**Background**
Small shops and home studios keep packets, tools and samples in many small lots. They want a floor-standing multi-drawer cabinet in the manner of a traditional Japanese merchant's chest, fit to stand in view of customers. Staff carry single drawers to the counter. The chest is moved now and then, and its corners get knocked.

**Goals**
- 25 drawers: 20 for goods up to 170 x 270 mm and 85 mm high, and 5 shallow ones for goods of the same plan up to 50 mm high.
- Each drawer carries 5 kg, stays in place by itself when 250 mm open, and comes right out without tools.
- A drawer with 3 kg in it opens to 250 mm with at most 25 N.
- Each pull takes three fingers and 150 N.
- The top carries 50 kg.

**Constraints**
- At most 1,300 mm wide and 750 mm high.
- At most 400 mm deep over everything when shut, to line up with the shops' 400 mm wall shelving.
- At most 65 kg empty, for two people on a stair.
- It stands free with any one row loaded and 250 mm open. It can also be secured to a wall, and then holds with every drawer loaded and 250 mm open and 225 N pressing down on one front.
- Heated rooms at 40 to 65 % humidity; no drawer may jam in any season.
- Lost pulls must be replaceable with trade ones: two posts at 76 to 102 mm centres in 5 mm holes.
- 40 chests a year, at a workshop cost of at most €2,500 each.

**Design reasoning**

**What the brief asks of the structure**

1. **Loads.** The goods weigh 25 x 5 = 125 kg. With about 52 kg of chest, two people lifting the ends take some 0.9 kN each. The other hard cases are a slammed drawer, a drawer hanging 250 mm out, and many drawers open at once.

2. **Wood movement.** Between 40 and 65 % humidity I allow cedar about 1 % across the grain and nothing along it. That is 3.7 mm on the depth of the case, so it decides the grain direction of the case's panels and dividers.

**Fitting 25 drawers into the space**

3. **Five columns by five rows.** Four columns need five tall rows and two shallow ones. Even at the tightest, that is 5 x 99 + 2 x 64 + 6 x 20 for shelves + 72 for base and top = 815 mm, over the 750 allowed. Six columns can be squeezed into 1,300 mm, but four rows then hold only 24 drawers, so a fifth row is needed anyway and stands mostly empty. Openings are 212 mm wide, 112 high in four rows and 74 in the bottom one. The wood measures 1,176 x 674 mm.

4. **Depth of 372 mm.** The pulls and proud fronts take 15 mm in front, and the wall fixings 5.5 behind. The total is 392 mm, which leaves 8 for the case's swelling and an uneven wall.

**A case that can swell**

5. **Cedar.** The chest holds about 112 litres of it, or 43 kg at 380 kg/m³. Oak at 700 would weigh 78 kg and break the mass limit by itself. Top and sides are 22 mm thick, shelves 20 and dividers 18. The grain of top, sides, shelves and bottom runs round the case and that of the dividers stands upright, so all swell together in depth.

6. **Blind fingers.** Each shelf end has five fingers, 34 x 9.8 x 15 mm, glued into mortises in the side. The flanks that glue well give 5 x 2 x 14 x 9.8 = 1,370 mm², or 2.7 kN at 2 MPa, against 0.9 kN in lifting. Fingers lie flush with one face, so a panel's thickness doesn't change their fit. At 40 chests a year a CNC router cuts them without special tooling. It needs ears in the mortises and reliefs at the finger roots.

7. **Sides set the heights.** The dividers are 0.3 mm short, so they never fight the mortises. Their tongues are glued in grooves that stop 25 mm behind the front.

8. **Back.** One glued panel 1,132 mm wide would move 11 mm. Six ship-lapped boards, 9 mm thick, move one by one. Nailed to the shelves, they also stop racking.

9. **Base and corners.** Two rebated rails, 45 x 50 mm, carry the bottom. Folded caps of 1.2 mm steel take the knocks and cover the 5 mm dowels that pin the top and rails. Red lacquer and blackened steel give the traditional look.

**Drawers without runners**

10. **Strips on waxed wood.** Ball-bearing runners would pull more easily, but 25 pairs weigh on the cost, and to carry a drawer off, two clips would have to be released instead of one button. Bare wood on wood would take 38 N at a friction of 0.3, against the 25 allowed. So 0.5 mm tape of slippery polyethylene lines each drawer: two strips 25 mm wide under the bottom, and a short one on the rear end of each side, which bears on the board above.

11. **Play.** A drawer has 1.5 mm across and, over its strips, 2 mm in height. The 109 mm front swells 1.1 mm. The bottom is 6 mm plywood, because solid wood with its grain front to back would swell 2 mm across and jam.

12. **Box.** Sides and backs are 9 mm cedar. The 20 mm front is rebated 13 mm for the sides. Glue and twelve bamboo pegs hold each box. Dovetails would be stronger, but 1,000 drawers a year make them too dear.

13. **Stopping at the front.** If the drawer's tail hit the back, the fronts would wander by some 3.5 mm a year and slams would loosen the nails. Instead a beech block under the board above meets the inside of the front. Only 15 mm of cross grain lies between block and case edge. The front stands 5 mm proud, and the tail stays 6 mm clear of the back. The drawer's back is 10 mm lower than its sides, to pass the block. Without a catch, a drawer pulled too far would fall, and five kilos can break a foot. So a beech turn button is screwed to the inner face of the back. Turned up, it overlaps the block by 4.5 mm and stops the drawer at 280 mm; laid flat with a finger, it passes under.

**A pull that lies flat**

14. **Hanging bail.** A knob standing 25 mm off the front would cost 15 mm of drawer length. A bail stands off 10 mm. Its posts are at 100 mm centres in 5 mm holes, so trade pulls of that pitch fit. With 150 N at mid-bar, the moment is 150 x 100 / 4 = 3,750 N mm, about 70 MPa in the 7.5 x 6 mm section. Bails are investment cast, which forms the round pivots with the square bar; forging 1,000 by hand costs too much. The posts are folded from soft flat wire, with legs spread over washers.

**Keeping it upright**

15. **Straps.** Empty, the chest rights itself with about 85 N m. A loaded row drawn out 250 mm takes 30, so one row is safe and three can tip it. With everything open and 225 N on a front, the straps hold (101 + 57 + 22 − 58) N m / 0.66 m = 185 N. Two bought straps of 900 N each are screwed to the top's rear edge.

**Making it**

- Wide panels: edge-glued, planed, routed.
- Rails, back boards and drawer parts, with the turn buttons: sawn from planed stock, then routed or drilled in jigs.
- Backplates and caps: laser cut; the caps are then folded.
- Bought: pegs, dowels, nails, studs, washers, straps, screws, polyethylene tape.

**Putting it together**

1. Glue the stops into shelves and top. Glue the rails, low dividers and first shelf to the bottom.
2. Add the left side, the other shelves, then the right side. Compare diagonals.
3. Slide the tall dividers in from the rear. Lower in the back boards and nail them.
4. Glue on the top and drive the dowels.
5. Glue and peg the drawers, stick on their strips and screw on their buttons. Lacquer case and fronts, with the sliding faces masked.
6. Fit pulls, caps and straps. Wax the sliding faces, slide in the drawers with their buttons flat, then reach in and turn the buttons up.

**Check against the brief**

- Goods: met. Inside, drawers are 192 mm wide and 299 long in front of the button, with 93 mm height to the top of the back, or 55 in the shallow ones.
- Size: met, at 1,180 x 392 x 676 mm over caps, nails, pulls and straps. Swelling can bring the depth to 396, of the 400 allowed.
- Mass: met by calculation, about 52 kg; to be weighed.
- 5 kg a drawer, 250 mm open: met. 94 mm stays inside, and the rear bears on the board above with about 53 N. The play lets the drawer tilt by 2 mm in 94, a slope of 0.02; even at a friction of 0.1 it doesn't slide.
- Comes out without tools: met. Turned up, the button holds the drawer at 280 mm, with 63 mm still inside; laid flat, it lets the drawer out. A drawer put back with its button flat isn't caught, so the user must turn it up again. Its tug must be tested on the free-standing chest: a steady pull of (85 − 8) N m / 0.6 m = 128 N on a caught top drawer tips the chest when the rest is empty, and a pull must take 150. This stays open: the base needs some 6 kg of ballast at its rear, or the buyer must say whether every chest can be strapped to a wall.
- 25 N pull: **to be tested.** At 250 mm, with 3 kg of goods, the weight alone presses on the sliding faces with 109 N in all, and the pull, 61 mm above the shelf, adds to that. With the goods spread evenly, the drawer's 38 N and twice the 42 N under the board above make 122 N. At a friction of 0.2, the most I reckon for polyethylene on smooth wood, that takes 0.2 x 122 = 24 N. Bare wood would take 38 at 0.3 and nearly 90 when dry (0.6), and owners would have to re-wax. The 400 mm depth limit and the missing runners leave this thin margin, so the pull has to be measured on the strips, with the wax worn off too: the sum allows a friction of 0.2 at most.
- Three fingers: met, 80 mm between the bail's legs.
- 150 N on a pull: to be tested.
- 50 kg on the top: met. Over one opening it gives about 2 MPa, even on the 15.5 mm left at a groove; cedar breaks at 35 or more.
- Free-standing with one row open: met, 30 against 85 N m.
- Secured to a wall: to be tested. Pulling level, the straps share 185 N against 900 each, but a strap that runs steeply to its wall screw carries more. The pressed drawer also bears on the board above with some 650 N. The wall fixing is the owner's.
- Seasons: met by calculation, 1.1 mm of swelling in the drawer and 0.2 in the shelf under it, in 2 mm of play; to be tested with the polyethylene strips through a damp season.
- Trade pulls: met in part. Pulls at 100 mm centres fit the holes; any other pitch between 76 and 102 needs new ones. Question to the buyer, to be answered before release: is 100 mm enough, or which pitch do the shops' pulls have?
- Cost: not costed. Plain sliding drawers, pegged rebates and cast bails serve it; the catches and strips add to it, so it must be worked out with them before release.

design.py (build123d, millimetres) builds the pieces and their assembly, and ends with product, the parts list, where each made piece names the folder of its shop programs. Its other words: bodies: what moves as one, the first standing still; joins: how the copies of a body hold; joints: a tree, each at 0 in the pose drawn; stops: copies that meet at the end of a range; order: each copy with the way it comes from, and how far; show: about six seconds of the product at work; set: formed after fitting; carries: the load of its use; yearly: how many are made in a year; spec: the ratings, loads, sizes and flows of such a product.

FILE: design.py
"""Merchant's inventory chest: a lacquered cedar case with 25 drawers, iron bail pulls and iron corner caps."""
from math import acos, degrees, radians, sin

from build123d import *


# Case. The grain runs round it. Each wide panel is edge-glued from strips and drawn as one board
COLUMNS, TALL_ROWS = 5, 4
CELL_W, TALL_H, LOW_H = 212, 112, 74
BOARD_T, SHELF_T, DIVIDER_T = 22, 20, 18
DEPTH, BASE_H, EDGE_R, DIVIDER_SETBACK = 372, 50, 2, 1
COLUMN_PITCH, ROW_PITCH = CELL_W + DIVIDER_T, TALL_H + SHELF_T
INNER_W = COLUMNS * COLUMN_PITCH - DIVIDER_T
SIDE_H = BASE_H + LOW_H + TALL_ROWS * ROW_PITCH
WIDTH, HEIGHT = INNER_W + 2 * BOARD_T, SIDE_H + BOARD_T


def spaced(count, pitch, middle=0):
    return [middle + (i - (count - 1) / 2) * pitch for i in range(count)]


COLUMN_X, DIVIDER_X = spaced(COLUMNS, COLUMN_PITCH), spaced(COLUMNS - 1, COLUMN_PITCH)
FLOOR_Z = [BASE_H + LOW_H + SHELF_T + i * ROW_PITCH for i in range(TALL_ROWS)]
SHELF_Z, LEDGE_Z = [z - SHELF_T for z in FLOOR_Z], BASE_H - BOARD_T  # undersides of the shelves and the bottom

# Joints of the case. Fingers and tongues lie flush with one face, so that a board's thickness doesn't change their fit
GLUE_PLAY, END_PLAY, LEAD_IN, CUTTER_R, EAR_R = 0.2, 0.5, 1, 4, 3
FINGERS, FINGER_PITCH, FINGER_W, FINGER_L, MORTISE_W = 5, 66, 34, 15, 10  # blind fingers: sides into the top, shelves and bottom into the sides
GROOVE_W, TONGUE_L, TONGUE_FROM = 8, 6, 25  # each divider's tongues butt on the ends of stopped grooves
DIVIDER_PLAY = 0.3  # the sides alone set the shelves' heights; the dividers are that much short
RAIL_W, RAIL_LIP = 45, 12  # the base rails' rebate carries the bottom
DOWEL_D, DOWEL_L, DOWEL_PLAY = 5, 40, 0.1  # fluted dowels, drawn plain and thinner by their glue line
FINGER_DOWEL, RAIL_DOWELS = (48, SIDE_H + 8), [(19, 14), (35, 14)]  # (in, up): under the caps, through the end fingers and into the rails
BACK_BOARDS, BACK_PITCH, BACK_T, BACK_LAP, BACK_GAP, BACK_GROOVE_W = 6, 189, 9, 8, 2, 10
BACK_NAIL_D, BACK_NAIL_L, BACK_NAIL_PITCH = 1.6, 30, 90
TONGUE_T, GROOVE_DEEP = GROOVE_W - GLUE_PLAY, TONGUE_L + END_PLAY
FINGER_T, MORTISE_L, MORTISE_DEEP = MORTISE_W - GLUE_PLAY, FINGER_W + GLUE_PLAY, FINGER_L + END_PLAY
INNER_D = DEPTH - RAIL_LIP - BACK_GROOVE_W
BACK_GROOVE_Y, MORTISE_X = INNER_D + BACK_T / 2, INNER_W / 2 + FINGER_T / 2
GROOVE_X, GROOVE_L = [x + (DIVIDER_T - TONGUE_T) / 2 for x in DIVIDER_X], BACK_GROOVE_Y - TONGUE_FROM
FINGER_Y, MORTISE_Z = spaced(FINGERS, FINGER_PITCH, DEPTH / 2), [BASE_H - FINGER_T / 2, *[z + FINGER_T / 2 for z in SHELF_Z]]
BACK_W, BACK_H = BACK_PITCH - BACK_GAP + BACK_LAP, SIDE_H + TONGUE_L - LEDGE_Z

# Two anti-tip straps hang from the top's rear edge; the owner screws their free ends to the wall
STRAP_PITCH, STRAP_L, STRAP_W, STRAP_T, STRAP_END = 800, 150, 25, 1.5, 9
SCREW_D, SCREW_L, SCREW_HEAD, SCREW_DOME, SCREW_PITCH = 4, 30, 8, 2.8, 1.8
SCREW_HOLE, SCREW_PILOT, SCREW_DEEP = 4.5, 2.5, 28

# Drawers
STRIP_T, STRIP_W, TAIL_STRIP_W, TAIL_STRIP_L = 0.5, 25, 8, 40  # polyethylene tape under the bottom and on the sides' rear ends
SIDE_PLAY, TOP_PLAY = 1.5, 2 + 2 * STRIP_T  # room for a year's swelling and the saw's scatter, and in height for the strips
REAR_PLAY = 6  # a drawer stays clear of the back when the case shrinks
PROUD, BEVEL = 5, 2
FRONT_T, REBATE, WALL_T, PLY_T = 20, 13, 9, 6  # rebated front, board walls and a plywood bottom
BACK_IN, HOUSING_DEEP, BACK_DROP = 18, 3, 10  # the drawer's back is housed in its sides, and passes under the stop
STOP_L, STOP_W, STOP_T, STOP_IN = 120, 22, 12, 4  # a block let into the board above stops the drawer's front
BUTTON_L, BUTTON_W, BUTTON_T, BUTTON_R = 36, 14, 4, 3  # a turn button on the drawer's back: turned up, it catches on the block
BUTTON_X, BUTTON_DROP, BUTTON_SCREW_L = 45, 20, 12  # near the block's end, where a finger has room
PEG_D, PEG_L, PEG_PILOT, PEG_IN, PEG_END = 2.5, 24, 2, 20, 60  # bamboo nails, driven into the clamped box through pilots in the outer board
DRAWER_W, BOX_Y, STOP_Y = CELL_W - SIDE_PLAY, FRONT_T - REBATE - PROUD, FRONT_T - PROUD
WALL_L, WALL_X, DRAWER_BACK_L = INNER_D - REAR_PLAY - BOX_Y, (DRAWER_W - WALL_T) / 2, DRAWER_W - 2 * (WALL_T - HOUSING_DEEP)
HOUSING_Y, HOUSING_W = WALL_L - BACK_IN, WALL_T + END_PLAY
POCKET_Y, POCKET_W = STOP_Y + (STOP_W - END_PLAY) / 2, STOP_W + END_PLAY  # the block bears on its pocket's rear wall
CORNER_PEG_Y, BOTTOM_PEG_Y = (REBATE / 2, HOUSING_Y), (PEG_END, WALL_L - PEG_END)
STROKE = BOX_Y + WALL_L  # a drawer comes right out, to be carried to the counter

# Pulls
SHEET_T, PULL_RISE = 1.2, 6
POST_PITCH, POST_HOLE = 100, 5  # trade pull: posts at 76 to 102 centres in 5 holes
PLATE_L, PLATE_END, PLATE_WAIST, PLATE_R = 150, 18, 13, 6
SLIT_L, SLIT_W, SLIT_PITCH = 23, 2.5, 45
BAIL_W, BAIL_DROP, BAIL_BAR, BAIL_T, BAIL_R = 95, 30, 7.5, 6, 1
PIVOT_D, PIVOT_SPAN, PIVOT_OUT = 5, 109, 5.5
WIRE_W, WIRE_T, WIRE_R = 4, 1.5, 0.7
EYE_D, NECK_R, LEG_GAP, POST_SLOT = 5.6, 2.25, 0.05, (4.5, 3.4)
CLINCH_R, CLINCH_L = 1.5, 5  # the legs are spread over a washer
WASHER_D, WASHER_BORE, WASHER_T = 15, 5.3, 1.2  # DIN 9021 M5: the legs' tips lie on it and catch no finger
EYE_R, LEG_Z = (EYE_D + WIRE_T) / 2, (WIRE_T + LEG_GAP) / 2
NECK_ANGLE = degrees(acos((LEG_Z + NECK_R) / (EYE_R + NECK_R)))
NECK_Y = (EYE_R + NECK_R) * sin(radians(NECK_ANGLE))
SHANK_L = PIVOT_OUT + FRONT_T + WASHER_T + WIRE_T / 2 - CLINCH_R - NECK_Y
STUD_HEAD, STUD_DROP = 5.5, BAIL_DROP - BAIL_BAR / 2

# Corner caps, in sizes from the wood's corner. The rear faces repeat the front ones
FOLD_R, SEAM, CAP_LEG = 1.2, 0.4, 17
CAP_ARM, CAP_R = 62, 7
FOOT_ARM, FOOT_BAND, FOOT_H, FOOT_LIFT, FOOT_R = 57, 41, 78, 2, 4
NAIL_D, NAIL_L, NAIL_HEAD, NAIL_DOME, NAIL_HOLE, NAIL_IN = 1.4, 10, 3.5, 1, 2, 10
CAP_NAILS = [(NAIL_IN, NAIL_IN), *[p for s in (33, 55) for p in ((s, NAIL_IN), (NAIL_IN, s))]]
FLAP_NAILS = [(s, NAIL_IN) for s in (27, 54)]
FOOT_NAILS = [*[(u, v) for u in (NAIL_IN, 50) for v in (NAIL_IN, 33)], (30, 22), (NAIL_IN, 71)]
PILOT_D, PILOT_DEEP = 1, 8

FROM_FRONT, FROM_FLOOR = (Align.CENTER, Align.MIN, Align.MIN), (Align.CENTER, Align.CENTER, Align.MIN)


def wall_height(cell_h):
    return cell_h - TOP_PLAY - PLY_T


def peg_heights(cell_h):
    return PEG_IN, wall_height(cell_h) - PEG_IN


def button_height(cell_h):
    """Of the turn button's screw, from the lower edge of the drawer's back."""
    return wall_height(cell_h) - BACK_DROP - BUTTON_DROP


def pull_height(cell_h):
    return (cell_h - TOP_PLAY) / 2 + PULL_RISE


# Places. Each turn points a piece's z axis the way that its name says.
FRONT, REAR, LEFT, RIGHT, DOWN = Rot(90, 0, 0), Rot(-90, 0, 0), Rot(0, -90, 0), Rot(0, 90, 0), Rot(180, 0, 0)
TOP_AT, LEFT_AT, RIGHT_AT = Pos(0, 0, SIDE_H), Pos(-INNER_W / 2, 0, 0) * LEFT, Pos(INNER_W / 2, 0, 0) * LEFT
TALL_CELLS = [(Pos(x, 0, z + STRIP_T), TALL_H) for z in FLOOR_Z for x in COLUMN_X]  # each drawer stands on its strips
LOW_CELLS = [(Pos(x, 0, BASE_H + STRIP_T), LOW_H) for x in COLUMN_X]
CELLS = TALL_CELLS + LOW_CELLS
PULLS = [cell * Pos(0, -PROUD, pull_height(h)) for cell, h in CELLS]
BOARDS_AT = [Pos(x, BACK_GROOVE_Y, LEDGE_Z) for x in spaced(BACK_BOARDS, BACK_PITCH)]
CORNERS = [Pos(sx * WIDTH / 2, y, 0) * Rot(0, 0, 90 * i) for i, (sx, y) in enumerate([(-1, 0), (1, 0), (1, DEPTH), (-1, DEPTH)])]
TOP_CORNERS = [Pos(0, 0, HEIGHT) * corner * Rot(180, 0, -90) for corner in CORNERS]
DOWELS = [Pos(x, y, z) * turn for edge, z in (FINGER_DOWEL, *RAIL_DOWELS) for y in (edge, DEPTH - edge)
          for x, turn in ((-WIDTH / 2, LEFT), (WIDTH / 2, RIGHT))]
STRAPS = [Pos(x, DEPTH, SIDE_H + BOARD_T / 2) * REAR for x in spaced(2, STRAP_PITCH)]


def wall_places(cell_h):
    """The right side is the left one turned over."""
    return Pos(-WALL_X, BOX_Y, PLY_T), Pos(WALL_X, BOX_Y, PLY_T + wall_height(cell_h)) * Rot(0, 180, 0)


def peg_places(cell_h):
    """Eight through the sides, four through the bottom."""
    return [*[Pos(x, BOX_Y + y, PLY_T + z) * turn for x, turn in ((-DRAWER_W / 2, LEFT), (DRAWER_W / 2, RIGHT)) for y in CORNER_PEG_Y for z in peg_heights(cell_h)],
            *[Pos(x, BOX_Y + y, 0) * DOWN for x in (-WALL_X, WALL_X) for y in BOTTOM_PEG_Y]]


def button_place(cell_h):
    """On the inner face of the drawer's back."""
    return Pos(BUTTON_X, BOX_Y + HOUSING_Y - WALL_T / 2, PLY_T + button_height(cell_h))


def on_both_faces(nails):
    return [place for u, v in nails for place in (Pos(u, 0, v) * FRONT, Pos(0, u, v) * LEFT)]


def front_pilots(cell_h):
    """For the backplate's nail and the strike stud."""
    return [Pos(0, 0, pull_height(cell_h) - drop) * FRONT for drop in (0, STUD_DROP)]


ON_TOP_CAP = on_both_faces(CAP_NAILS) + [Pos(*at, 0) * DOWN for u, v in FLAP_NAILS for at in ((u, v), (v, u))]
CAP_PILOTS = [c * n for c in TOP_CORNERS for n in ON_TOP_CAP] + [c * n for c in CORNERS for n in on_both_faces(FOOT_NAILS)]
TOP_PILOTS = [TOP_AT.inverse() * p for p in CAP_PILOTS if p.position.Z > SIDE_H]
SIDE_PILOTS = [LEFT_AT.inverse() * p for p in CAP_PILOTS if p.position.Z < SIDE_H and p.position.X < -INNER_W / 2]
RAIL_PILOTS = [p for p in CAP_PILOTS if p.position.Z < BASE_H and abs(p.position.X) < INNER_W / 2 and p.position.Y < RAIL_W]
TOP_DOWELS = [TOP_AT.inverse() * p for p in DOWELS if p.position.Z > SIDE_H]
SIDE_DOWELS = [LEFT_AT.inverse() * p for p in DOWELS if p.position.X < 0]
STRAP_PILOTS = [TOP_AT.inverse() * p for p in STRAPS]
BOARD_PILOTS = [Pos(x, BACK_T / 2, z + SHELF_T / 2 - LEDGE_Z) * REAR for x in spaced(2, BACK_NAIL_PITCH) for z in SHELF_Z]
BACK_NAILS = [board * p for board in BOARDS_AT for p in BOARD_PILOTS]


def mortise(width=MORTISE_W, length=MORTISE_L, ends=2):
    """Along y. The cutter runs out into ears at the corners, which leaves the end walls flat."""
    with BuildSketch(mode=Mode.PRIVATE) as plan:
        Rectangle(width, length)
        with Locations(*[(0, y) for y in spaced(2, length - 2 * EAR_R)[:ends]]):
            SlotCenterToCenter(width, 2 * EAR_R)
    return plan.sketch


def grooves():
    """For the dividers: stopped square at the front, open at the rear."""
    with BuildSketch(mode=Mode.PRIVATE) as plan:
        with Locations(*[(x, TONGUE_FROM + GROOVE_L / 2) for x in GROOVE_X]):
            add(mortise(GROOVE_W, GROOVE_L, ends=1))
    return plan.sketch


def stop_pockets():
    with BuildSketch(mode=Mode.PRIVATE) as plan:
        with Locations(*[(x, POCKET_Y) for x in COLUMN_X]):
            RectangleRounded(STOP_L + 2 * CUTTER_R, POCKET_W, CUTTER_R)
    return plan.sketch


def fingered_board(length, front, rear, thick):
    """From x = 0 to its shoulder. The fingers lie flush with z = 0, with a lead-in at their tips and a relief at their roots."""
    with BuildPart(mode=Mode.PRIVATE) as board:
        with Locations(*[(length + FINGER_L / 2, y) for y in FINGER_Y]):
            Box(FINGER_L, FINGER_W, FINGER_T, align=FROM_FLOOR)
        chamfer(board.edges().group_by(Axis.X)[-1].filter_by(lambda edge: edge.center().Z > 0.1), LEAD_IN)
        with Locations((0, front)):
            Box(length, rear - front, thick, align=Align.MIN)
        with Locations(*[(length, root) for y in FINGER_Y for root in spaced(2, FINGER_W + 2 * CUTTER_R, y)]):
            Hole(CUTTER_R, FINGER_T + END_PLAY)
    return board.part


def make_top():
    with BuildPart() as top:
        Box(WIDTH, DEPTH, BOARD_T, align=FROM_FRONT)
        fillet(top.edges() - top.edges().group_by(Axis.Z)[0], EDGE_R)
        with BuildSketch():
            add(grooves())
            with Locations((0, BACK_GROOVE_Y)):
                SlotCenterToCenter(2 * MORTISE_X, BACK_GROOVE_W)
        extrude(amount=GROOVE_DEEP, mode=Mode.SUBTRACT)
        with BuildSketch():
            with Locations(*[(x, y) for x in (-MORTISE_X, MORTISE_X) for y in FINGER_Y]):
                add(mortise())
        extrude(amount=MORTISE_DEEP, mode=Mode.SUBTRACT)
        extrude(stop_pockets(), STOP_IN, mode=Mode.SUBTRACT)
        with Locations(*TOP_DOWELS):
            Hole(DOWEL_D / 2, DOWEL_L + END_PLAY)
        with Locations(*STRAP_PILOTS):
            Hole(SCREW_PILOT / 2, SCREW_DEEP)
        with Locations(*TOP_PILOTS):
            Hole(PILOT_D / 2, PILOT_DEEP)
    return top.part


def make_left_side():
    """x runs up from the floor; the inner face is z = 0."""
    with BuildPart() as side:
        add(fingered_board(SIDE_H, 0, DEPTH, BOARD_T))
        fillet(side.edges().filter_by(Axis.X).group_by(Axis.Z)[-1], EDGE_R)
        with BuildSketch():
            with Locations(*[(x, y) for x in MORTISE_Z for y in FINGER_Y]):
                add(mortise())
        extrude(amount=MORTISE_DEEP, mode=Mode.SUBTRACT)
        with Locations((SIDE_H / 2, BACK_GROOVE_Y)):
            Box(SIDE_H, BACK_GROOVE_W, GROOVE_DEEP, align=FROM_FLOOR, mode=Mode.SUBTRACT)
        with Locations(*SIDE_DOWELS):
            Hole(DOWEL_D / 2, BOARD_T)
        with Locations(*SIDE_PILOTS):
            Hole(PILOT_D / 2, PILOT_DEEP)
    return side.part


def make_right_side():
    return mirror(make_left_side(), Plane.XY)


def make_shelf():
    """Its underside is z = 0."""
    with BuildPart() as shelf:
        add(fingered_board(INNER_W / 2, 0, INNER_D, SHELF_T))
        mirror(about=Plane.YZ)
        extrude(grooves(), GROOVE_DEEP, mode=Mode.SUBTRACT)
        extrude(Pos(0, 0, SHELF_T) * grooves(), -GROOVE_DEEP, mode=Mode.SUBTRACT)
        extrude(stop_pockets(), STOP_IN, mode=Mode.SUBTRACT)
    return shelf.part


def make_bottom():
    """Its upper face is z = 0: the fingers lie high, clear of the foot caps' nails."""
    with BuildPart() as bottom:
        add(fingered_board(INNER_W / 2, RAIL_LIP, INNER_D, BOARD_T), rotation=(0, 180, 0))
        mirror(about=Plane.YZ)
        extrude(grooves(), -GROOVE_DEEP, mode=Mode.SUBTRACT)
    return bottom.part


def make_divider(cell_h=TALL_H):
    """Its grain stands upright, so that it swells in depth with the shelves."""
    length = cell_h - DIVIDER_PLAY
    with BuildPart() as divider:
        with Locations((0, TONGUE_FROM)):
            Box(length + 2 * TONGUE_L, INNER_D - TONGUE_FROM, TONGUE_T, align=FROM_FRONT)
        chamfer(divider.edges().filter_by(Axis.Y).group_by(Axis.Z)[-1], LEAD_IN)
        with Locations((0, DIVIDER_SETBACK)):
            Box(length, INNER_D - DIVIDER_SETBACK, DIVIDER_T, align=FROM_FRONT)
        with Locations(*[(x, TONGUE_FROM - CUTTER_R) for x in spaced(2, length)]):
            Hole(CUTTER_R)
    return divider.part


def make_low_divider():
    return make_divider(LOW_H)


def make_drawer_stop():
    with BuildPart() as stop:
        Box(STOP_L, STOP_W, STOP_T, align=FROM_FRONT)
    return stop.part


def make_base_rail():
    with BuildPart() as rail:
        Box(INNER_W, RAIL_W, BASE_H, align=FROM_FRONT)
        with Locations((0, RAIL_LIP, LEDGE_Z)):
            Box(INNER_W, RAIL_W, BOARD_T, align=FROM_FRONT, mode=Mode.SUBTRACT)
        with Locations(*[p for p in DOWELS if p.position.Y < RAIL_W]):
            Hole(DOWEL_D / 2, DOWEL_L + END_PLAY)
        with Locations(*RAIL_PILOTS):
            Hole(PILOT_D / 2, PILOT_DEEP)
    return rail.part


def make_back_board(laps=2):
    """Ship-lapped, so that each board swells by itself."""
    with BuildPart() as board:
        with BuildSketch():
            Rectangle(BACK_W, BACK_T)
            with Locations(*[(way * (BACK_W - BACK_LAP) / 2, -way * BACK_T / 4) for way in (1, -1)[:laps]]):
                Rectangle(BACK_LAP, BACK_T / 2, mode=Mode.SUBTRACT)
        extrude(amount=BACK_H)
        with Locations(*BOARD_PILOTS):
            Hole(PILOT_D / 2, BACK_T)
    return board.part


def make_outer_back_board():
    """Its square edge fills the side's groove."""
    return make_back_board(laps=1)


def make_wall_strap():
    with BuildPart() as strap:
        with Locations((0, -STRAP_END)):
            Box(STRAP_W, STRAP_L, STRAP_T, align=FROM_FRONT)
        with Locations((0, 0), (0, STRAP_L - 2 * STRAP_END)):
            Hole(SCREW_HOLE / 2)
    return strap.part


def make_drawer_front(cell_h=TALL_H):
    """Its face is y = 0; rebated for the sides and the bottom."""
    with BuildPart() as front:
        Box(DRAWER_W, FRONT_T - REBATE, cell_h - TOP_PLAY, align=FROM_FRONT)
        chamfer(front.edges().group_by(Axis.Y)[0], BEVEL)
        with Locations((0, FRONT_T - REBATE, PLY_T)):
            Box(DRAWER_W - 2 * WALL_T, REBATE, wall_height(cell_h), align=FROM_FRONT)
        with Locations(Plane.XZ), Locations(*[(x, pull_height(cell_h)) for x in spaced(2, POST_PITCH)]):
            Hole(POST_HOLE / 2)
        with Locations(*front_pilots(cell_h)):
            Hole(PILOT_D / 2, PILOT_DEEP)
    return front.part


def make_drawer_side(cell_h=TALL_H):
    with BuildPart() as side:
        Box(WALL_T, WALL_L, wall_height(cell_h), align=FROM_FRONT)
        with Locations(((WALL_T - HOUSING_DEEP) / 2, HOUSING_Y)):
            Box(HOUSING_DEEP, HOUSING_W, wall_height(cell_h), align=FROM_FLOOR, mode=Mode.SUBTRACT)
        with Locations(Plane.YZ), Locations(*[(y, z) for y in CORNER_PEG_Y for z in peg_heights(cell_h)]):
            Hole(PEG_PILOT / 2)
    return side.part


def make_drawer_back(cell_h=TALL_H):
    with BuildPart() as back:
        Box(DRAWER_BACK_L, WALL_T, wall_height(cell_h) - BACK_DROP, align=FROM_FLOOR)
        with Locations(Plane.XZ), Locations((BUTTON_X, button_height(cell_h))):
            Hole(SCREW_PILOT / 2)
    return back.part


def make_low_drawer_front():
    return make_drawer_front(LOW_H)


def make_low_drawer_side():
    return make_drawer_side(LOW_H)


def make_low_drawer_back():
    return make_drawer_back(LOW_H)

def make_drawer_bottom():
    with BuildPart() as bottom:
        Box(DRAWER_W, WALL_L, PLY_T, align=FROM_FRONT)
        with Locations(*[(x, y) for x in (-WALL_X, WALL_X) for y in BOTTOM_PEG_Y]):
            Hole(PEG_PILOT / 2)
    return bottom.part


def make_slide_strip(width=STRIP_W, length=WALL_L):
    with BuildPart() as strip:
        Box(width, length, STRIP_T, align=FROM_FRONT)
    return strip.part


def make_tail_strip():
    return make_slide_strip(TAIL_STRIP_W, TAIL_STRIP_L)


def make_turn_button():
    """Drawn lying flat, as the drawer goes in and out; it turns on the z axis."""
    with BuildPart() as button:
        with Locations(((BUTTON_W - BUTTON_L) / 2, 0)):
            Box(BUTTON_L, BUTTON_W, BUTTON_T, align=FROM_FLOOR)
        fillet(button.edges().filter_by(Axis.Z), BUTTON_R)
        Hole(SCREW_HOLE / 2)
    return button.part


def make_backplate():
    with BuildPart() as plate:
        with BuildSketch() as blank:
            with BuildLine():
                ThreePointArc((-PLATE_L / 2, PLATE_END / 2), (0, PLATE_WAIST / 2), (PLATE_L / 2, PLATE_END / 2))
                mirror(about=Plane.XZ)
                for x in spaced(2, PLATE_L):
                    Line((x, -PLATE_END / 2), (x, PLATE_END / 2))
            make_face()
            fillet(blank.vertices(), PLATE_R)
            with GridLocations(SLIT_PITCH, 0, 2, 1):
                Rectangle(SLIT_L, SLIT_W, mode=Mode.SUBTRACT)
            with GridLocations(POST_PITCH, 0, 2, 1):
                RectangleRounded(*POST_SLOT, WIRE_R, mode=Mode.SUBTRACT)
            Circle(NAIL_HOLE / 2, mode=Mode.SUBTRACT)
        extrude(amount=SHEET_T)
    return plate.part


def make_bail():
    """Its pivots lie on the x axis, and it hangs toward -y."""
    with BuildPart() as bail:
        with BuildSketch(Plane.YZ):
            Rectangle(BAIL_DROP, BAIL_T, align=(Align.MAX, Align.CENTER))
            Circle(BAIL_T / 2)
        extrude(amount=BAIL_W / 2, both=True)
        Box(BAIL_W - 2 * BAIL_BAR, 2 * (BAIL_DROP - BAIL_BAR), 2 * BAIL_T, mode=Mode.SUBTRACT)
        fillet([e for e in bail.edges() if abs(e.center().Y) > 0.1], BAIL_R)
        with BuildSketch(Plane.YZ.offset(PIVOT_SPAN / 2)):
            Circle(PIVOT_D / 2)
        extrude(amount=(BAIL_W - BAIL_BAR - PIVOT_SPAN) / 2)
        fillet(bail.edges().group_by(Axis.X)[-1], BAIL_R)
        split(bisect_by=Plane.YZ)
        mirror(about=Plane.YZ)
    return bail.part

def make_eye_post(clinched=True):
    """A split pin: the eye lies round the x axis, and the legs run along y."""
    with BuildPart() as post:
        with BuildLine(Plane.YZ) as path:
            eye = CenterArc((0, 0), EYE_R, 180, -90 - NECK_ANGLE)
            neck = JernArc(eye @ 1, eye % 1, NECK_R, NECK_ANGLE)
            leg = Line(neck @ 1, neck @ 1 + (SHANK_L, 0))
            heel = JernArc(leg @ 1, leg % 1, CLINCH_R, 90) if clinched else Line(leg @ 1, leg @ 1 + (radians(90) * CLINCH_R, 0))
            Line(heel @ 1, heel @ 1 + heel % 1 * CLINCH_L)
        with BuildSketch(Plane.XY):
            with Locations((0, -EYE_R)):
                RectangleRounded(WIRE_W, WIRE_T, WIRE_R)
        sweep(path=path.wire())
        mirror(about=Plane.XY)
    return post.part


def cap_face(start, arm, band, height, radius, nails):
    """One L-shaped face of a cap, from its upright fold."""
    with BuildSketch(mode=Mode.PRIVATE) as face:
        Polygon((FOLD_R, start), (arm, start), (arm, band), (CAP_LEG, band), (CAP_LEG, height), (FOLD_R, height), align=None)
        fillet([v for v in face.vertices() if (round(v.X), round(v.Y)) in ((arm, band), (CAP_LEG, height))], radius)
        with Locations(*nails):
            Circle(NAIL_HOLE / 2, mode=Mode.SUBTRACT)
    return face.sketch


def top_cap_face():
    return cap_face(FOLD_R, CAP_ARM, CAP_LEG, CAP_ARM, CAP_R, CAP_NAILS)


def foot_cap_face():
    return cap_face(FOOT_LIFT, FOOT_ARM, FOOT_BAND, FOOT_H, FOOT_R, FOOT_NAILS)


def cap_flap():
    """The flap that lies on the top, mitred against its neighbour."""
    with BuildSketch(mode=Mode.PRIVATE) as flap:
        Polygon((FOLD_R + SEAM, FOLD_R), (CAP_ARM, FOLD_R), (CAP_ARM, CAP_LEG), (CAP_LEG + SEAM, CAP_LEG), align=None)
        fillet(flap.vertices().group_by(Axis.Y)[-1].sort_by(Axis.X)[-1], CAP_R)
        with Locations(*FLAP_NAILS):
            Circle(NAIL_HOLE / 2, mode=Mode.SUBTRACT)
    return flap.sketch


UPRIGHT_FOLD, MITRE = Axis((FOLD_R, FOLD_R, 0), (0, 0, -1)), Plane((0, 0, 0), z_dir=(1, -1, 0))


def make_top_cap():
    """Drawn upside down: the wood lies in +x, +y and +z."""
    with BuildPart() as cap:
        extrude(Plane.XZ * top_cap_face(), SHEET_T, dir=(0, -1, 0))
        revolve(cap.faces().sort_by(Axis.X)[0], UPRIGHT_FOLD, 45)
        with BuildSketch(Plane.XY.offset(FOLD_R)):
            with Locations((CAP_ARM, 0)):
                Rectangle(CAP_ARM - FOLD_R - SEAM, SHEET_T, align=Align.MAX)
        revolve(axis=Axis((0, FOLD_R, FOLD_R), (1, 0, 0)), revolution_arc=90)
        extrude(cap_flap(), SHEET_T, dir=(0, 0, -1))
        mirror(about=MITRE)
    return cap.part


def make_foot_cap():
    with BuildPart() as cap:
        extrude(Plane.XZ * foot_cap_face(), SHEET_T, dir=(0, -1, 0))
        revolve(cap.faces().sort_by(Axis.X)[0], UPRIGHT_FOLD, 45)
        mirror(about=MITRE)
    return cap.part


def make_nail(d=NAIL_D, length=NAIL_L, head=NAIL_HEAD, dome=NAIL_DOME):
    with BuildPart() as nail:
        with BuildSketch(Plane.XZ):
            with BuildLine():
                Polyline((0, dome), (0, -length), (d / 2, d - length), (d / 2, 0), (head / 2, 0))
                TangentArc((0, dome), (head / 2, 0), tangent=(1, 0))
            make_face()
        revolve(axis=Axis.Z)
    return nail.part


def make_strike_stud():
    return make_nail(head=STUD_HEAD, dome=PIVOT_OUT - BAIL_T / 2)


def make_back_nail():
    return make_nail(BACK_NAIL_D, BACK_NAIL_L)


def make_strap_screw(length=SCREW_L):
    with BuildPart() as screw:
        add(make_nail(SCREW_D, length, SCREW_HEAD, SCREW_DOME))
        with Locations((0, 0, SCREW_DOME)):
            Box(SCREW_HEAD, SCREW_D / 4, SCREW_DOME, mode=Mode.SUBTRACT)
    return screw.part


def make_button_screw():
    return make_strap_screw(BUTTON_SCREW_L)


def make_peg(d=PEG_D, length=PEG_L):
    with BuildPart() as peg:
        Cylinder(d / 2, length, align=(Align.CENTER, Align.CENTER, Align.MAX))
        chamfer(peg.edges().sort_by(Axis.Z)[0], LEAD_IN)
    return peg.part


def make_dowel():
    return make_peg(DOWEL_D - DOWEL_PLAY, DOWEL_L)


def make_washer():
    with BuildPart() as washer:
        Cylinder(WASHER_D / 2, WASHER_T, align=FROM_FLOOR)
        Hole(WASHER_BORE / 2)
    return washer.part


if __name__ == "__main__":
    shelf, divider, low_divider, rail, board = make_shelf(), make_divider(), make_low_divider(), make_base_rail(), make_back_board()
    front, side, back, bottom = make_drawer_front(), make_drawer_side(), make_drawer_back(), make_drawer_bottom()
    low_front, low_side, low_back = make_low_drawer_front(), make_low_drawer_side(), make_low_drawer_back()
    plate, bail, post, top_cap, foot_cap = make_backplate(), make_bail(), make_eye_post(), make_top_cap(), make_foot_cap()
    nail, stud, back_nail, peg, dowel, washer = make_nail(), make_strike_stud(), make_back_nail(), make_peg(), make_dowel(), make_washer()
    outer_board, stop, strap, screw = make_outer_back_board(), make_drawer_stop(), make_wall_strap(), make_strap_screw()
    button, button_screw, strip, tail_strip = make_turn_button(), make_button_screw(), make_slide_strip(), make_tail_strip()
    assembly = Compound(children=[
        Pos(0, 0, BASE_H) * make_bottom(),  # Bottom-1
        TOP_AT * make_top(),  # Top-1
        LEFT_AT * make_left_side(),  # Left side-1
        RIGHT_AT * make_right_side(),  # Right side-1
        *[Pos(0, y, 0) * Rot(0, 0, turn) * rail for y, turn in ((0, 0), (DEPTH, 180))],  # Base rail
        *[place * dowel for place in DOWELS],  # Dowel
        *[Pos(0, 0, z) * shelf for z in SHELF_Z],  # Shelf
        *[Pos(x + DIVIDER_T / 2, 0, z + (TALL_H - DIVIDER_PLAY) / 2) * LEFT * divider for z in FLOOR_Z for x in DIVIDER_X],  # Divider
        *[Pos(x + DIVIDER_T / 2, 0, BASE_H + (LOW_H - DIVIDER_PLAY) / 2) * LEFT * low_divider for x in DIVIDER_X],  # Low divider
        *[cell * Pos(0, STOP_Y, h - STRIP_T + STOP_IN - STOP_T) * stop for cell, h in CELLS],  # Drawer stop
        *[place * board for place in BOARDS_AT[1:-1]],  # Back board
        *[place * outer_board for place in (BOARDS_AT[0], BOARDS_AT[-1] * Rot(0, 0, 180))],  # Outer back board
        *[place * strap for place in STRAPS],  # Wall strap
        *[place * Pos(0, 0, STRAP_T + WASHER_T) * screw for place in STRAPS],  # Strap screw
        *[place * back_nail for place in BACK_NAILS],  # Back nail
        *[corner * top_cap for corner in TOP_CORNERS],  # Top cap
        *[corner * foot_cap for corner in CORNERS],  # Foot cap
        *[place * Pos(0, 0, SHEET_T) * nail for place in CAP_PILOTS],  # Cap nail
        *[cell * Pos(0, -PROUD, 0) * front for cell, _ in TALL_CELLS],  # Drawer front
        *[cell * Pos(0, -PROUD, 0) * low_front for cell, _ in LOW_CELLS],  # Low drawer front
        *[cell * place * side for cell, h in TALL_CELLS for place in wall_places(h)],  # Drawer side
        *[cell * place * low_side for cell, h in LOW_CELLS for place in wall_places(h)],  # Low drawer side
        *[cell * Pos(0, BOX_Y + HOUSING_Y, PLY_T) * back for cell, _ in TALL_CELLS],  # Drawer back
        *[cell * Pos(0, BOX_Y + HOUSING_Y, PLY_T) * low_back for cell, _ in LOW_CELLS],  # Low drawer back
        *[cell * Pos(0, BOX_Y, 0) * bottom for cell, _ in CELLS],  # Drawer bottom
        *[cell * place * peg for cell, h in CELLS for place in peg_places(h)],  # Peg
        *[cell * Pos(x, BOX_Y, -STRIP_T) * strip for cell, _ in CELLS for x in spaced(2, DRAWER_W - STRIP_W)],  # Slide strip
        *[cell * Pos(x, BOX_Y + WALL_L - TAIL_STRIP_L, h - TOP_PLAY) * tail_strip for cell, h in CELLS for x in (-WALL_X, WALL_X)],  # Tail strip
        *[cell * button_place(h) * FRONT * button for cell, h in CELLS],  # Turn button
        *[cell * button_place(h) * Pos(0, -BUTTON_T, 0) * FRONT * button_screw for cell, h in CELLS],  # Button screw
        *[pull * FRONT * plate for pull in PULLS],  # Backplate
        *[pull * Pos(0, -SHEET_T, 0) * FRONT * nail for pull in PULLS],  # Plate nail
        *[pull * Pos(0, 0, -STUD_DROP) * FRONT * stud for pull in PULLS],  # Strike stud
        *[pull * Pos(0, -PIVOT_OUT, 0) * FRONT * bail for pull in PULLS],  # Bail
        *[pull * Pos(x, -PIVOT_OUT, 0) * post for pull in PULLS for x in spaced(2, POST_PITCH)],  # Eye post
        *[pull * Pos(x, FRONT_T, 0) * REAR * washer for pull in PULLS for x in spaced(2, POST_PITCH)],  # Washer
        *[place * Pos(0, 0, STRAP_T) * washer for place in STRAPS],  # Washer
    ])


def copies(piece, each, index=0):
    """The names of the index-th lot of so many copies."""
    return [f"{piece}-{each * index + k + 1}" for k in range(each)]


def put(names, way, travel):
    return {"put": names, "from": list(way), "travel": travel}


def driven(names, places, travel):
    """Nails or pegs, one step for each direction."""
    ways = [tuple(round(v) for v in place.z_axis.direction) for place in places]
    return [put([n for n, w in zip(names, ways) if w == way], way, travel) for way in sorted(set(ways))]


X, Y, Z = Vector(1, 0, 0), Vector(0, 1, 0), Vector(0, 0, 1)
SIDES, RAILS, SHELVES = ["Left side-1", "Right side-1"], copies("Base rail", 2), copies("Shelf", TALL_ROWS)
DECKS = ["Bottom-1", *SHELVES, "Top-1"]
DIVIDERS = [copies("Low divider", COLUMNS - 1), *[copies("Divider", COLUMNS - 1, row) for row in range(TALL_ROWS)]]
STOPS = [copies("Drawer stop", COLUMNS, row) for row in (TALL_ROWS, *range(TALL_ROWS))]
BOARDS, DOWEL_NAMES = ["Outer back board-1", *copies("Back board", BACK_BOARDS - 2), "Outer back board-2"], copies("Dowel", len(DOWELS))
bodies, joints, stops = {"case": ["Bottom-1"]}, [], []
joins = [[a, b, "glue"] for a in SIDES for b in DECKS + RAILS] + [[r, "Bottom-1", "glue"] for r in RAILS]
joins += [[d, b, "glue"] for d, (x, y, z) in zip(DOWEL_NAMES, [p.position for p in DOWELS]) for b in (SIDES[x > 0], "Top-1" if z > SIDE_H else RAILS[y > DEPTH / 2])]
joins += [[d, b, "glue"] for row, names in enumerate(DIVIDERS) for d in names for b in DECKS[row:row + 2]]
joins += [[s, b, "glue"] for b, names in zip(DECKS[1:], STOPS) for s in names]

# The shelves go into the sides first; then each tall divider slides in by itself from the rear
order = [{"group": b.lower(), "steps": [{"put": [b]}, put(names, -Z, 20)]} for b, names in zip(DECKS[1:], STOPS)]
order += [{"put": ["Bottom-1"]}, put(RAILS, -Z, 40), put(DIVIDERS[0], Z, 20), put(["@shelf-1"], Z, 20), put(SIDES[:1], -X, 20)]
order += [*[put([f"@{b.lower()}"], X, WIDTH) for b in SHELVES[1:]], put(SIDES[1:], X, 20), *[put(names, Y, DEPTH) for names in DIVIDERS[1:]]]
order += [*[put([b], Z, HEIGHT) for b in BOARDS], *driven(copies("Back nail", len(BACK_NAILS)), BACK_NAILS, 50)]
order += [put(["@top-1"], Z, 30), *driven(DOWEL_NAMES, DOWELS, 50)]
for piece, corners in (("Top cap", TOP_CORNERS), ("Foot cap", CORNERS)):
    order += [put([name], (c * Pos(-1, -1, 0)).position - c.position, 80) for name, c in zip(copies(piece, len(corners)), corners)]
order += driven(copies("Cap nail", len(CAP_PILOTS)), CAP_PILOTS, 20)
order += [put(names, Y, 50) for names in (copies("Wall strap", 2), copies("Washer", 2, len(CELLS)), copies("Strap screw", 2))]

for i, (cell, h) in enumerate(CELLS):
    kind, k = ("Drawer", i) if h == TALL_H else ("Low drawer", i - len(TALL_CELLS))
    drawer, pull, n = f"drawer {i + 1}", f"bail {i + 1}", i + 1
    face, end, walls, floor = f"{kind} front-{k + 1}", f"{kind} back-{k + 1}", copies(f"{kind} side", 2, k), f"Drawer bottom-{n}"
    pegs, posts, washers = copies("Peg", len(peg_places(h)), i), copies("Eye post", 2, i), copies("Washer", 2, i)
    nails = [f"Plate nail-{n}", f"Strike stud-{n}"]
    strips, tails, catch, pivot = copies("Slide strip", 2, i), copies("Tail strip", 2, i), f"button {n}", f"Button screw-{n}"
    bodies[drawer], bodies[pull] = [face, end, *walls, floor, *pegs, f"Backplate-{n}", *nails, *posts, *washers, *strips, *tails, pivot], [f"Bail-{n}"]
    bodies[catch] = [f"Turn button-{n}"]
    piloted = [w for w in walls for _ in CORNER_PEG_Y for _ in peg_heights(h)] + [floor for _ in walls for _ in BOTTOM_PEG_Y]
    joins += [[w, b, "glue"] for w in (*walls, floor) for b in (face, end)] + [[w, floor, "glue"] for w in walls]
    joins += [[p, b, "glue"] for p, b in zip(pegs, piloted)]  # each peg is glued in its pilot, and nailed into the board behind
    joins += [[s, floor, "glue"] for s in strips] + [[t, w, "glue"] for t, w in zip(tails, walls)]
    joins += [[p, w, "stake"] for p, w in zip(posts, washers)]  # the two legs are clinched flat over the washer, not upset
    # The drawer and its turn button stay where they are left by friction; the bail, lifted for the pull and let go, falls back on its stud.
    joints += [{"name": drawer, "type": "slide", "on": "case", "moves": drawer, "at": list(cell.position), "axis": [0, -1, 0], "range": [0, STROKE], "comes_out": True},
               {"name": pull, "type": "hinge", "on": drawer, "moves": pull, "at": list(PULLS[i].position - Y * PIVOT_OUT), "axis": [-1, 0, 0], "slack": True},
               {"name": catch, "type": "hinge", "on": drawer, "moves": catch, "at": list((cell * button_place(h)).position), "axis": [0, 1, 0], "range": [0, 360]}]
    stops += [{"joint": drawer, "at": 0, "between": [face, f"Drawer stop-{n}"]}]
    order += [{"group": pull, "steps": [{"put": [f"Bail-{n}"]}, put(posts[:1], -X, 15), put(posts[1:], X, 15)]},
              {"group": drawer, "steps": [{"put": [face]}, put(walls[:1], -X, 20), put([end], X, 20), put(walls[1:], X, 20), put([floor], -Z, 20),
                                          *driven(pegs, peg_places(h), 30), put(strips, -Z, 10), put(tails, Z, 10),
                                          put([f"Turn button-{n}"], -Y, 20), put([pivot], -Y, 20), put([f"Backplate-{n}"], -Y, 10), put(nails, -Y, 20), put([f"@{pull}"], -Y, 45), put(washers, Y, 15)]},
              put([f"@{drawer}"], -Y, DEPTH)]

LACQUER = "#c93a1a paint"  # red lacquer over a black ground, laid on the case after gluing
IRON = "blackened steel"
product = {
    "name": "Merchant's inventory chest with 25 drawers",
    "yearly": 40,
    "pieces": {
        **{name: {"folder": name.lower().replace(" ", "_"), "material": material, "finish": finish} for material, finish, names in [
            ("cedar", LACQUER, ["Top", "Bottom", "Left side", "Right side", "Base rail", "Shelf", "Divider", "Low divider", "Back board", "Outer back board", "Drawer front", "Low drawer front"]),
            ("cedar", "cedar", ["Drawer side", "Low drawer side", "Drawer back", "Low drawer back"]),
            ("beech", "beech", ["Drawer stop", "Turn button"]),
            ("plywood", "plywood", ["Drawer bottom"]),
            ("steel DC01", IRON, ["Backplate", "Top cap", "Foot cap"]),
            ("cast steel", IRON, ["Bail"])] for name in names},
        "Eye post": {"folder": "eye_post", "material": "cold-heading steel C10C", "finish": IRON, "set": True},
        "Peg": {"bought": "bamboo nail 2.5 x 24", "material": "bamboo", "finish": "bamboo"},
        "Dowel": {"bought": "fluted beech dowel 5 x 40", "material": "beech", "finish": "beech"},
        "Washer": {"bought": "large washer 5.3 x 15 x 1.2, DIN 9021", "material": "mild steel S235", "finish": IRON},
        "Wall strap": {"bought": "furniture anti-tip strap, nylon webbing 25 x 150, 900 N", "material": "fabric", "finish": "black fabric"},
        "Slide strip": {"bought": "self-adhesive polyethylene tape 25 x 0.5, 342 long", "material": "polyethylene PE-UHMW", "finish": "black plastic"},
        "Tail strip": {"bought": "self-adhesive polyethylene tape 8 x 0.5, 40 long", "material": "polyethylene PE-UHMW", "finish": "black plastic"},
        "Button screw": {"bought": "round-head wood screw 4 x 12, DIN 96", "material": "mild steel S235", "finish": IRON,
                         "threads": [{"male": True, "d": SCREW_D, "pitch": -SCREW_PITCH, "from": [0, 0, 0], "to": [0, 0, -BUTTON_SCREW_L]}]},
        "Strap screw": {"bought": "round-head wood screw 4 x 30, DIN 96", "material": "mild steel S235", "finish": IRON,
                        "threads": [{"male": True, "d": SCREW_D, "pitch": -SCREW_PITCH, "from": [0, 0, 0], "to": [0, 0, -SCREW_L]}]},
        **{name: {"bought": size, "material": "mild steel S235", "finish": IRON} for name, size in [
            ("Cap nail", "round-head nail 1.4 x 10"), ("Plate nail", "round-head nail 1.4 x 10"),
            ("Strike stud", "dome-head nail 1.4 x 10, head 5.5"), ("Back nail", "round-head nail 1.6 x 30")]},
    },
    "bodies": bodies, "joins": joins, "joints": joints, "stops": stops, "order": order,

    # Free-standing, it bears one row loaded and drawn out 250; more open drawers or a climbing child need the wall straps.
    "carries": [{"on": ["Top-1"], "newtons": 500}, {"on": copies("Drawer bottom", len(CELLS)), "newtons": 50 * len(CELLS)}],
    "show": [{"move": {"bail 19": 80, "bail 7": 80}, "seconds": 0.8}, {"move": {"drawer 19": 250, "drawer 7": 160}, "seconds": 1.6},
             {"move": {"bail 19": 0, "bail 7": 0}, "seconds": 0.6}, {"move": {"drawer 19": 0, "drawer 7": 0}, "seconds": 1.4},
             {"move": {"bail 23": 80}, "seconds": 0.5}, {"move": {"drawer 23": 200}, "seconds": 1}, {"move": {"drawer 23": 0, "bail 23": 0}, "seconds": 1}],
    "spec": {"size": [1175, None, None], "loads": [{"on": "Bail-19", "newtons": 150, "way": [0, -1, 0], "at": list((PULLS[18] * Pos(0, -PIVOT_OUT, -STUD_DROP)).position)}]},
}
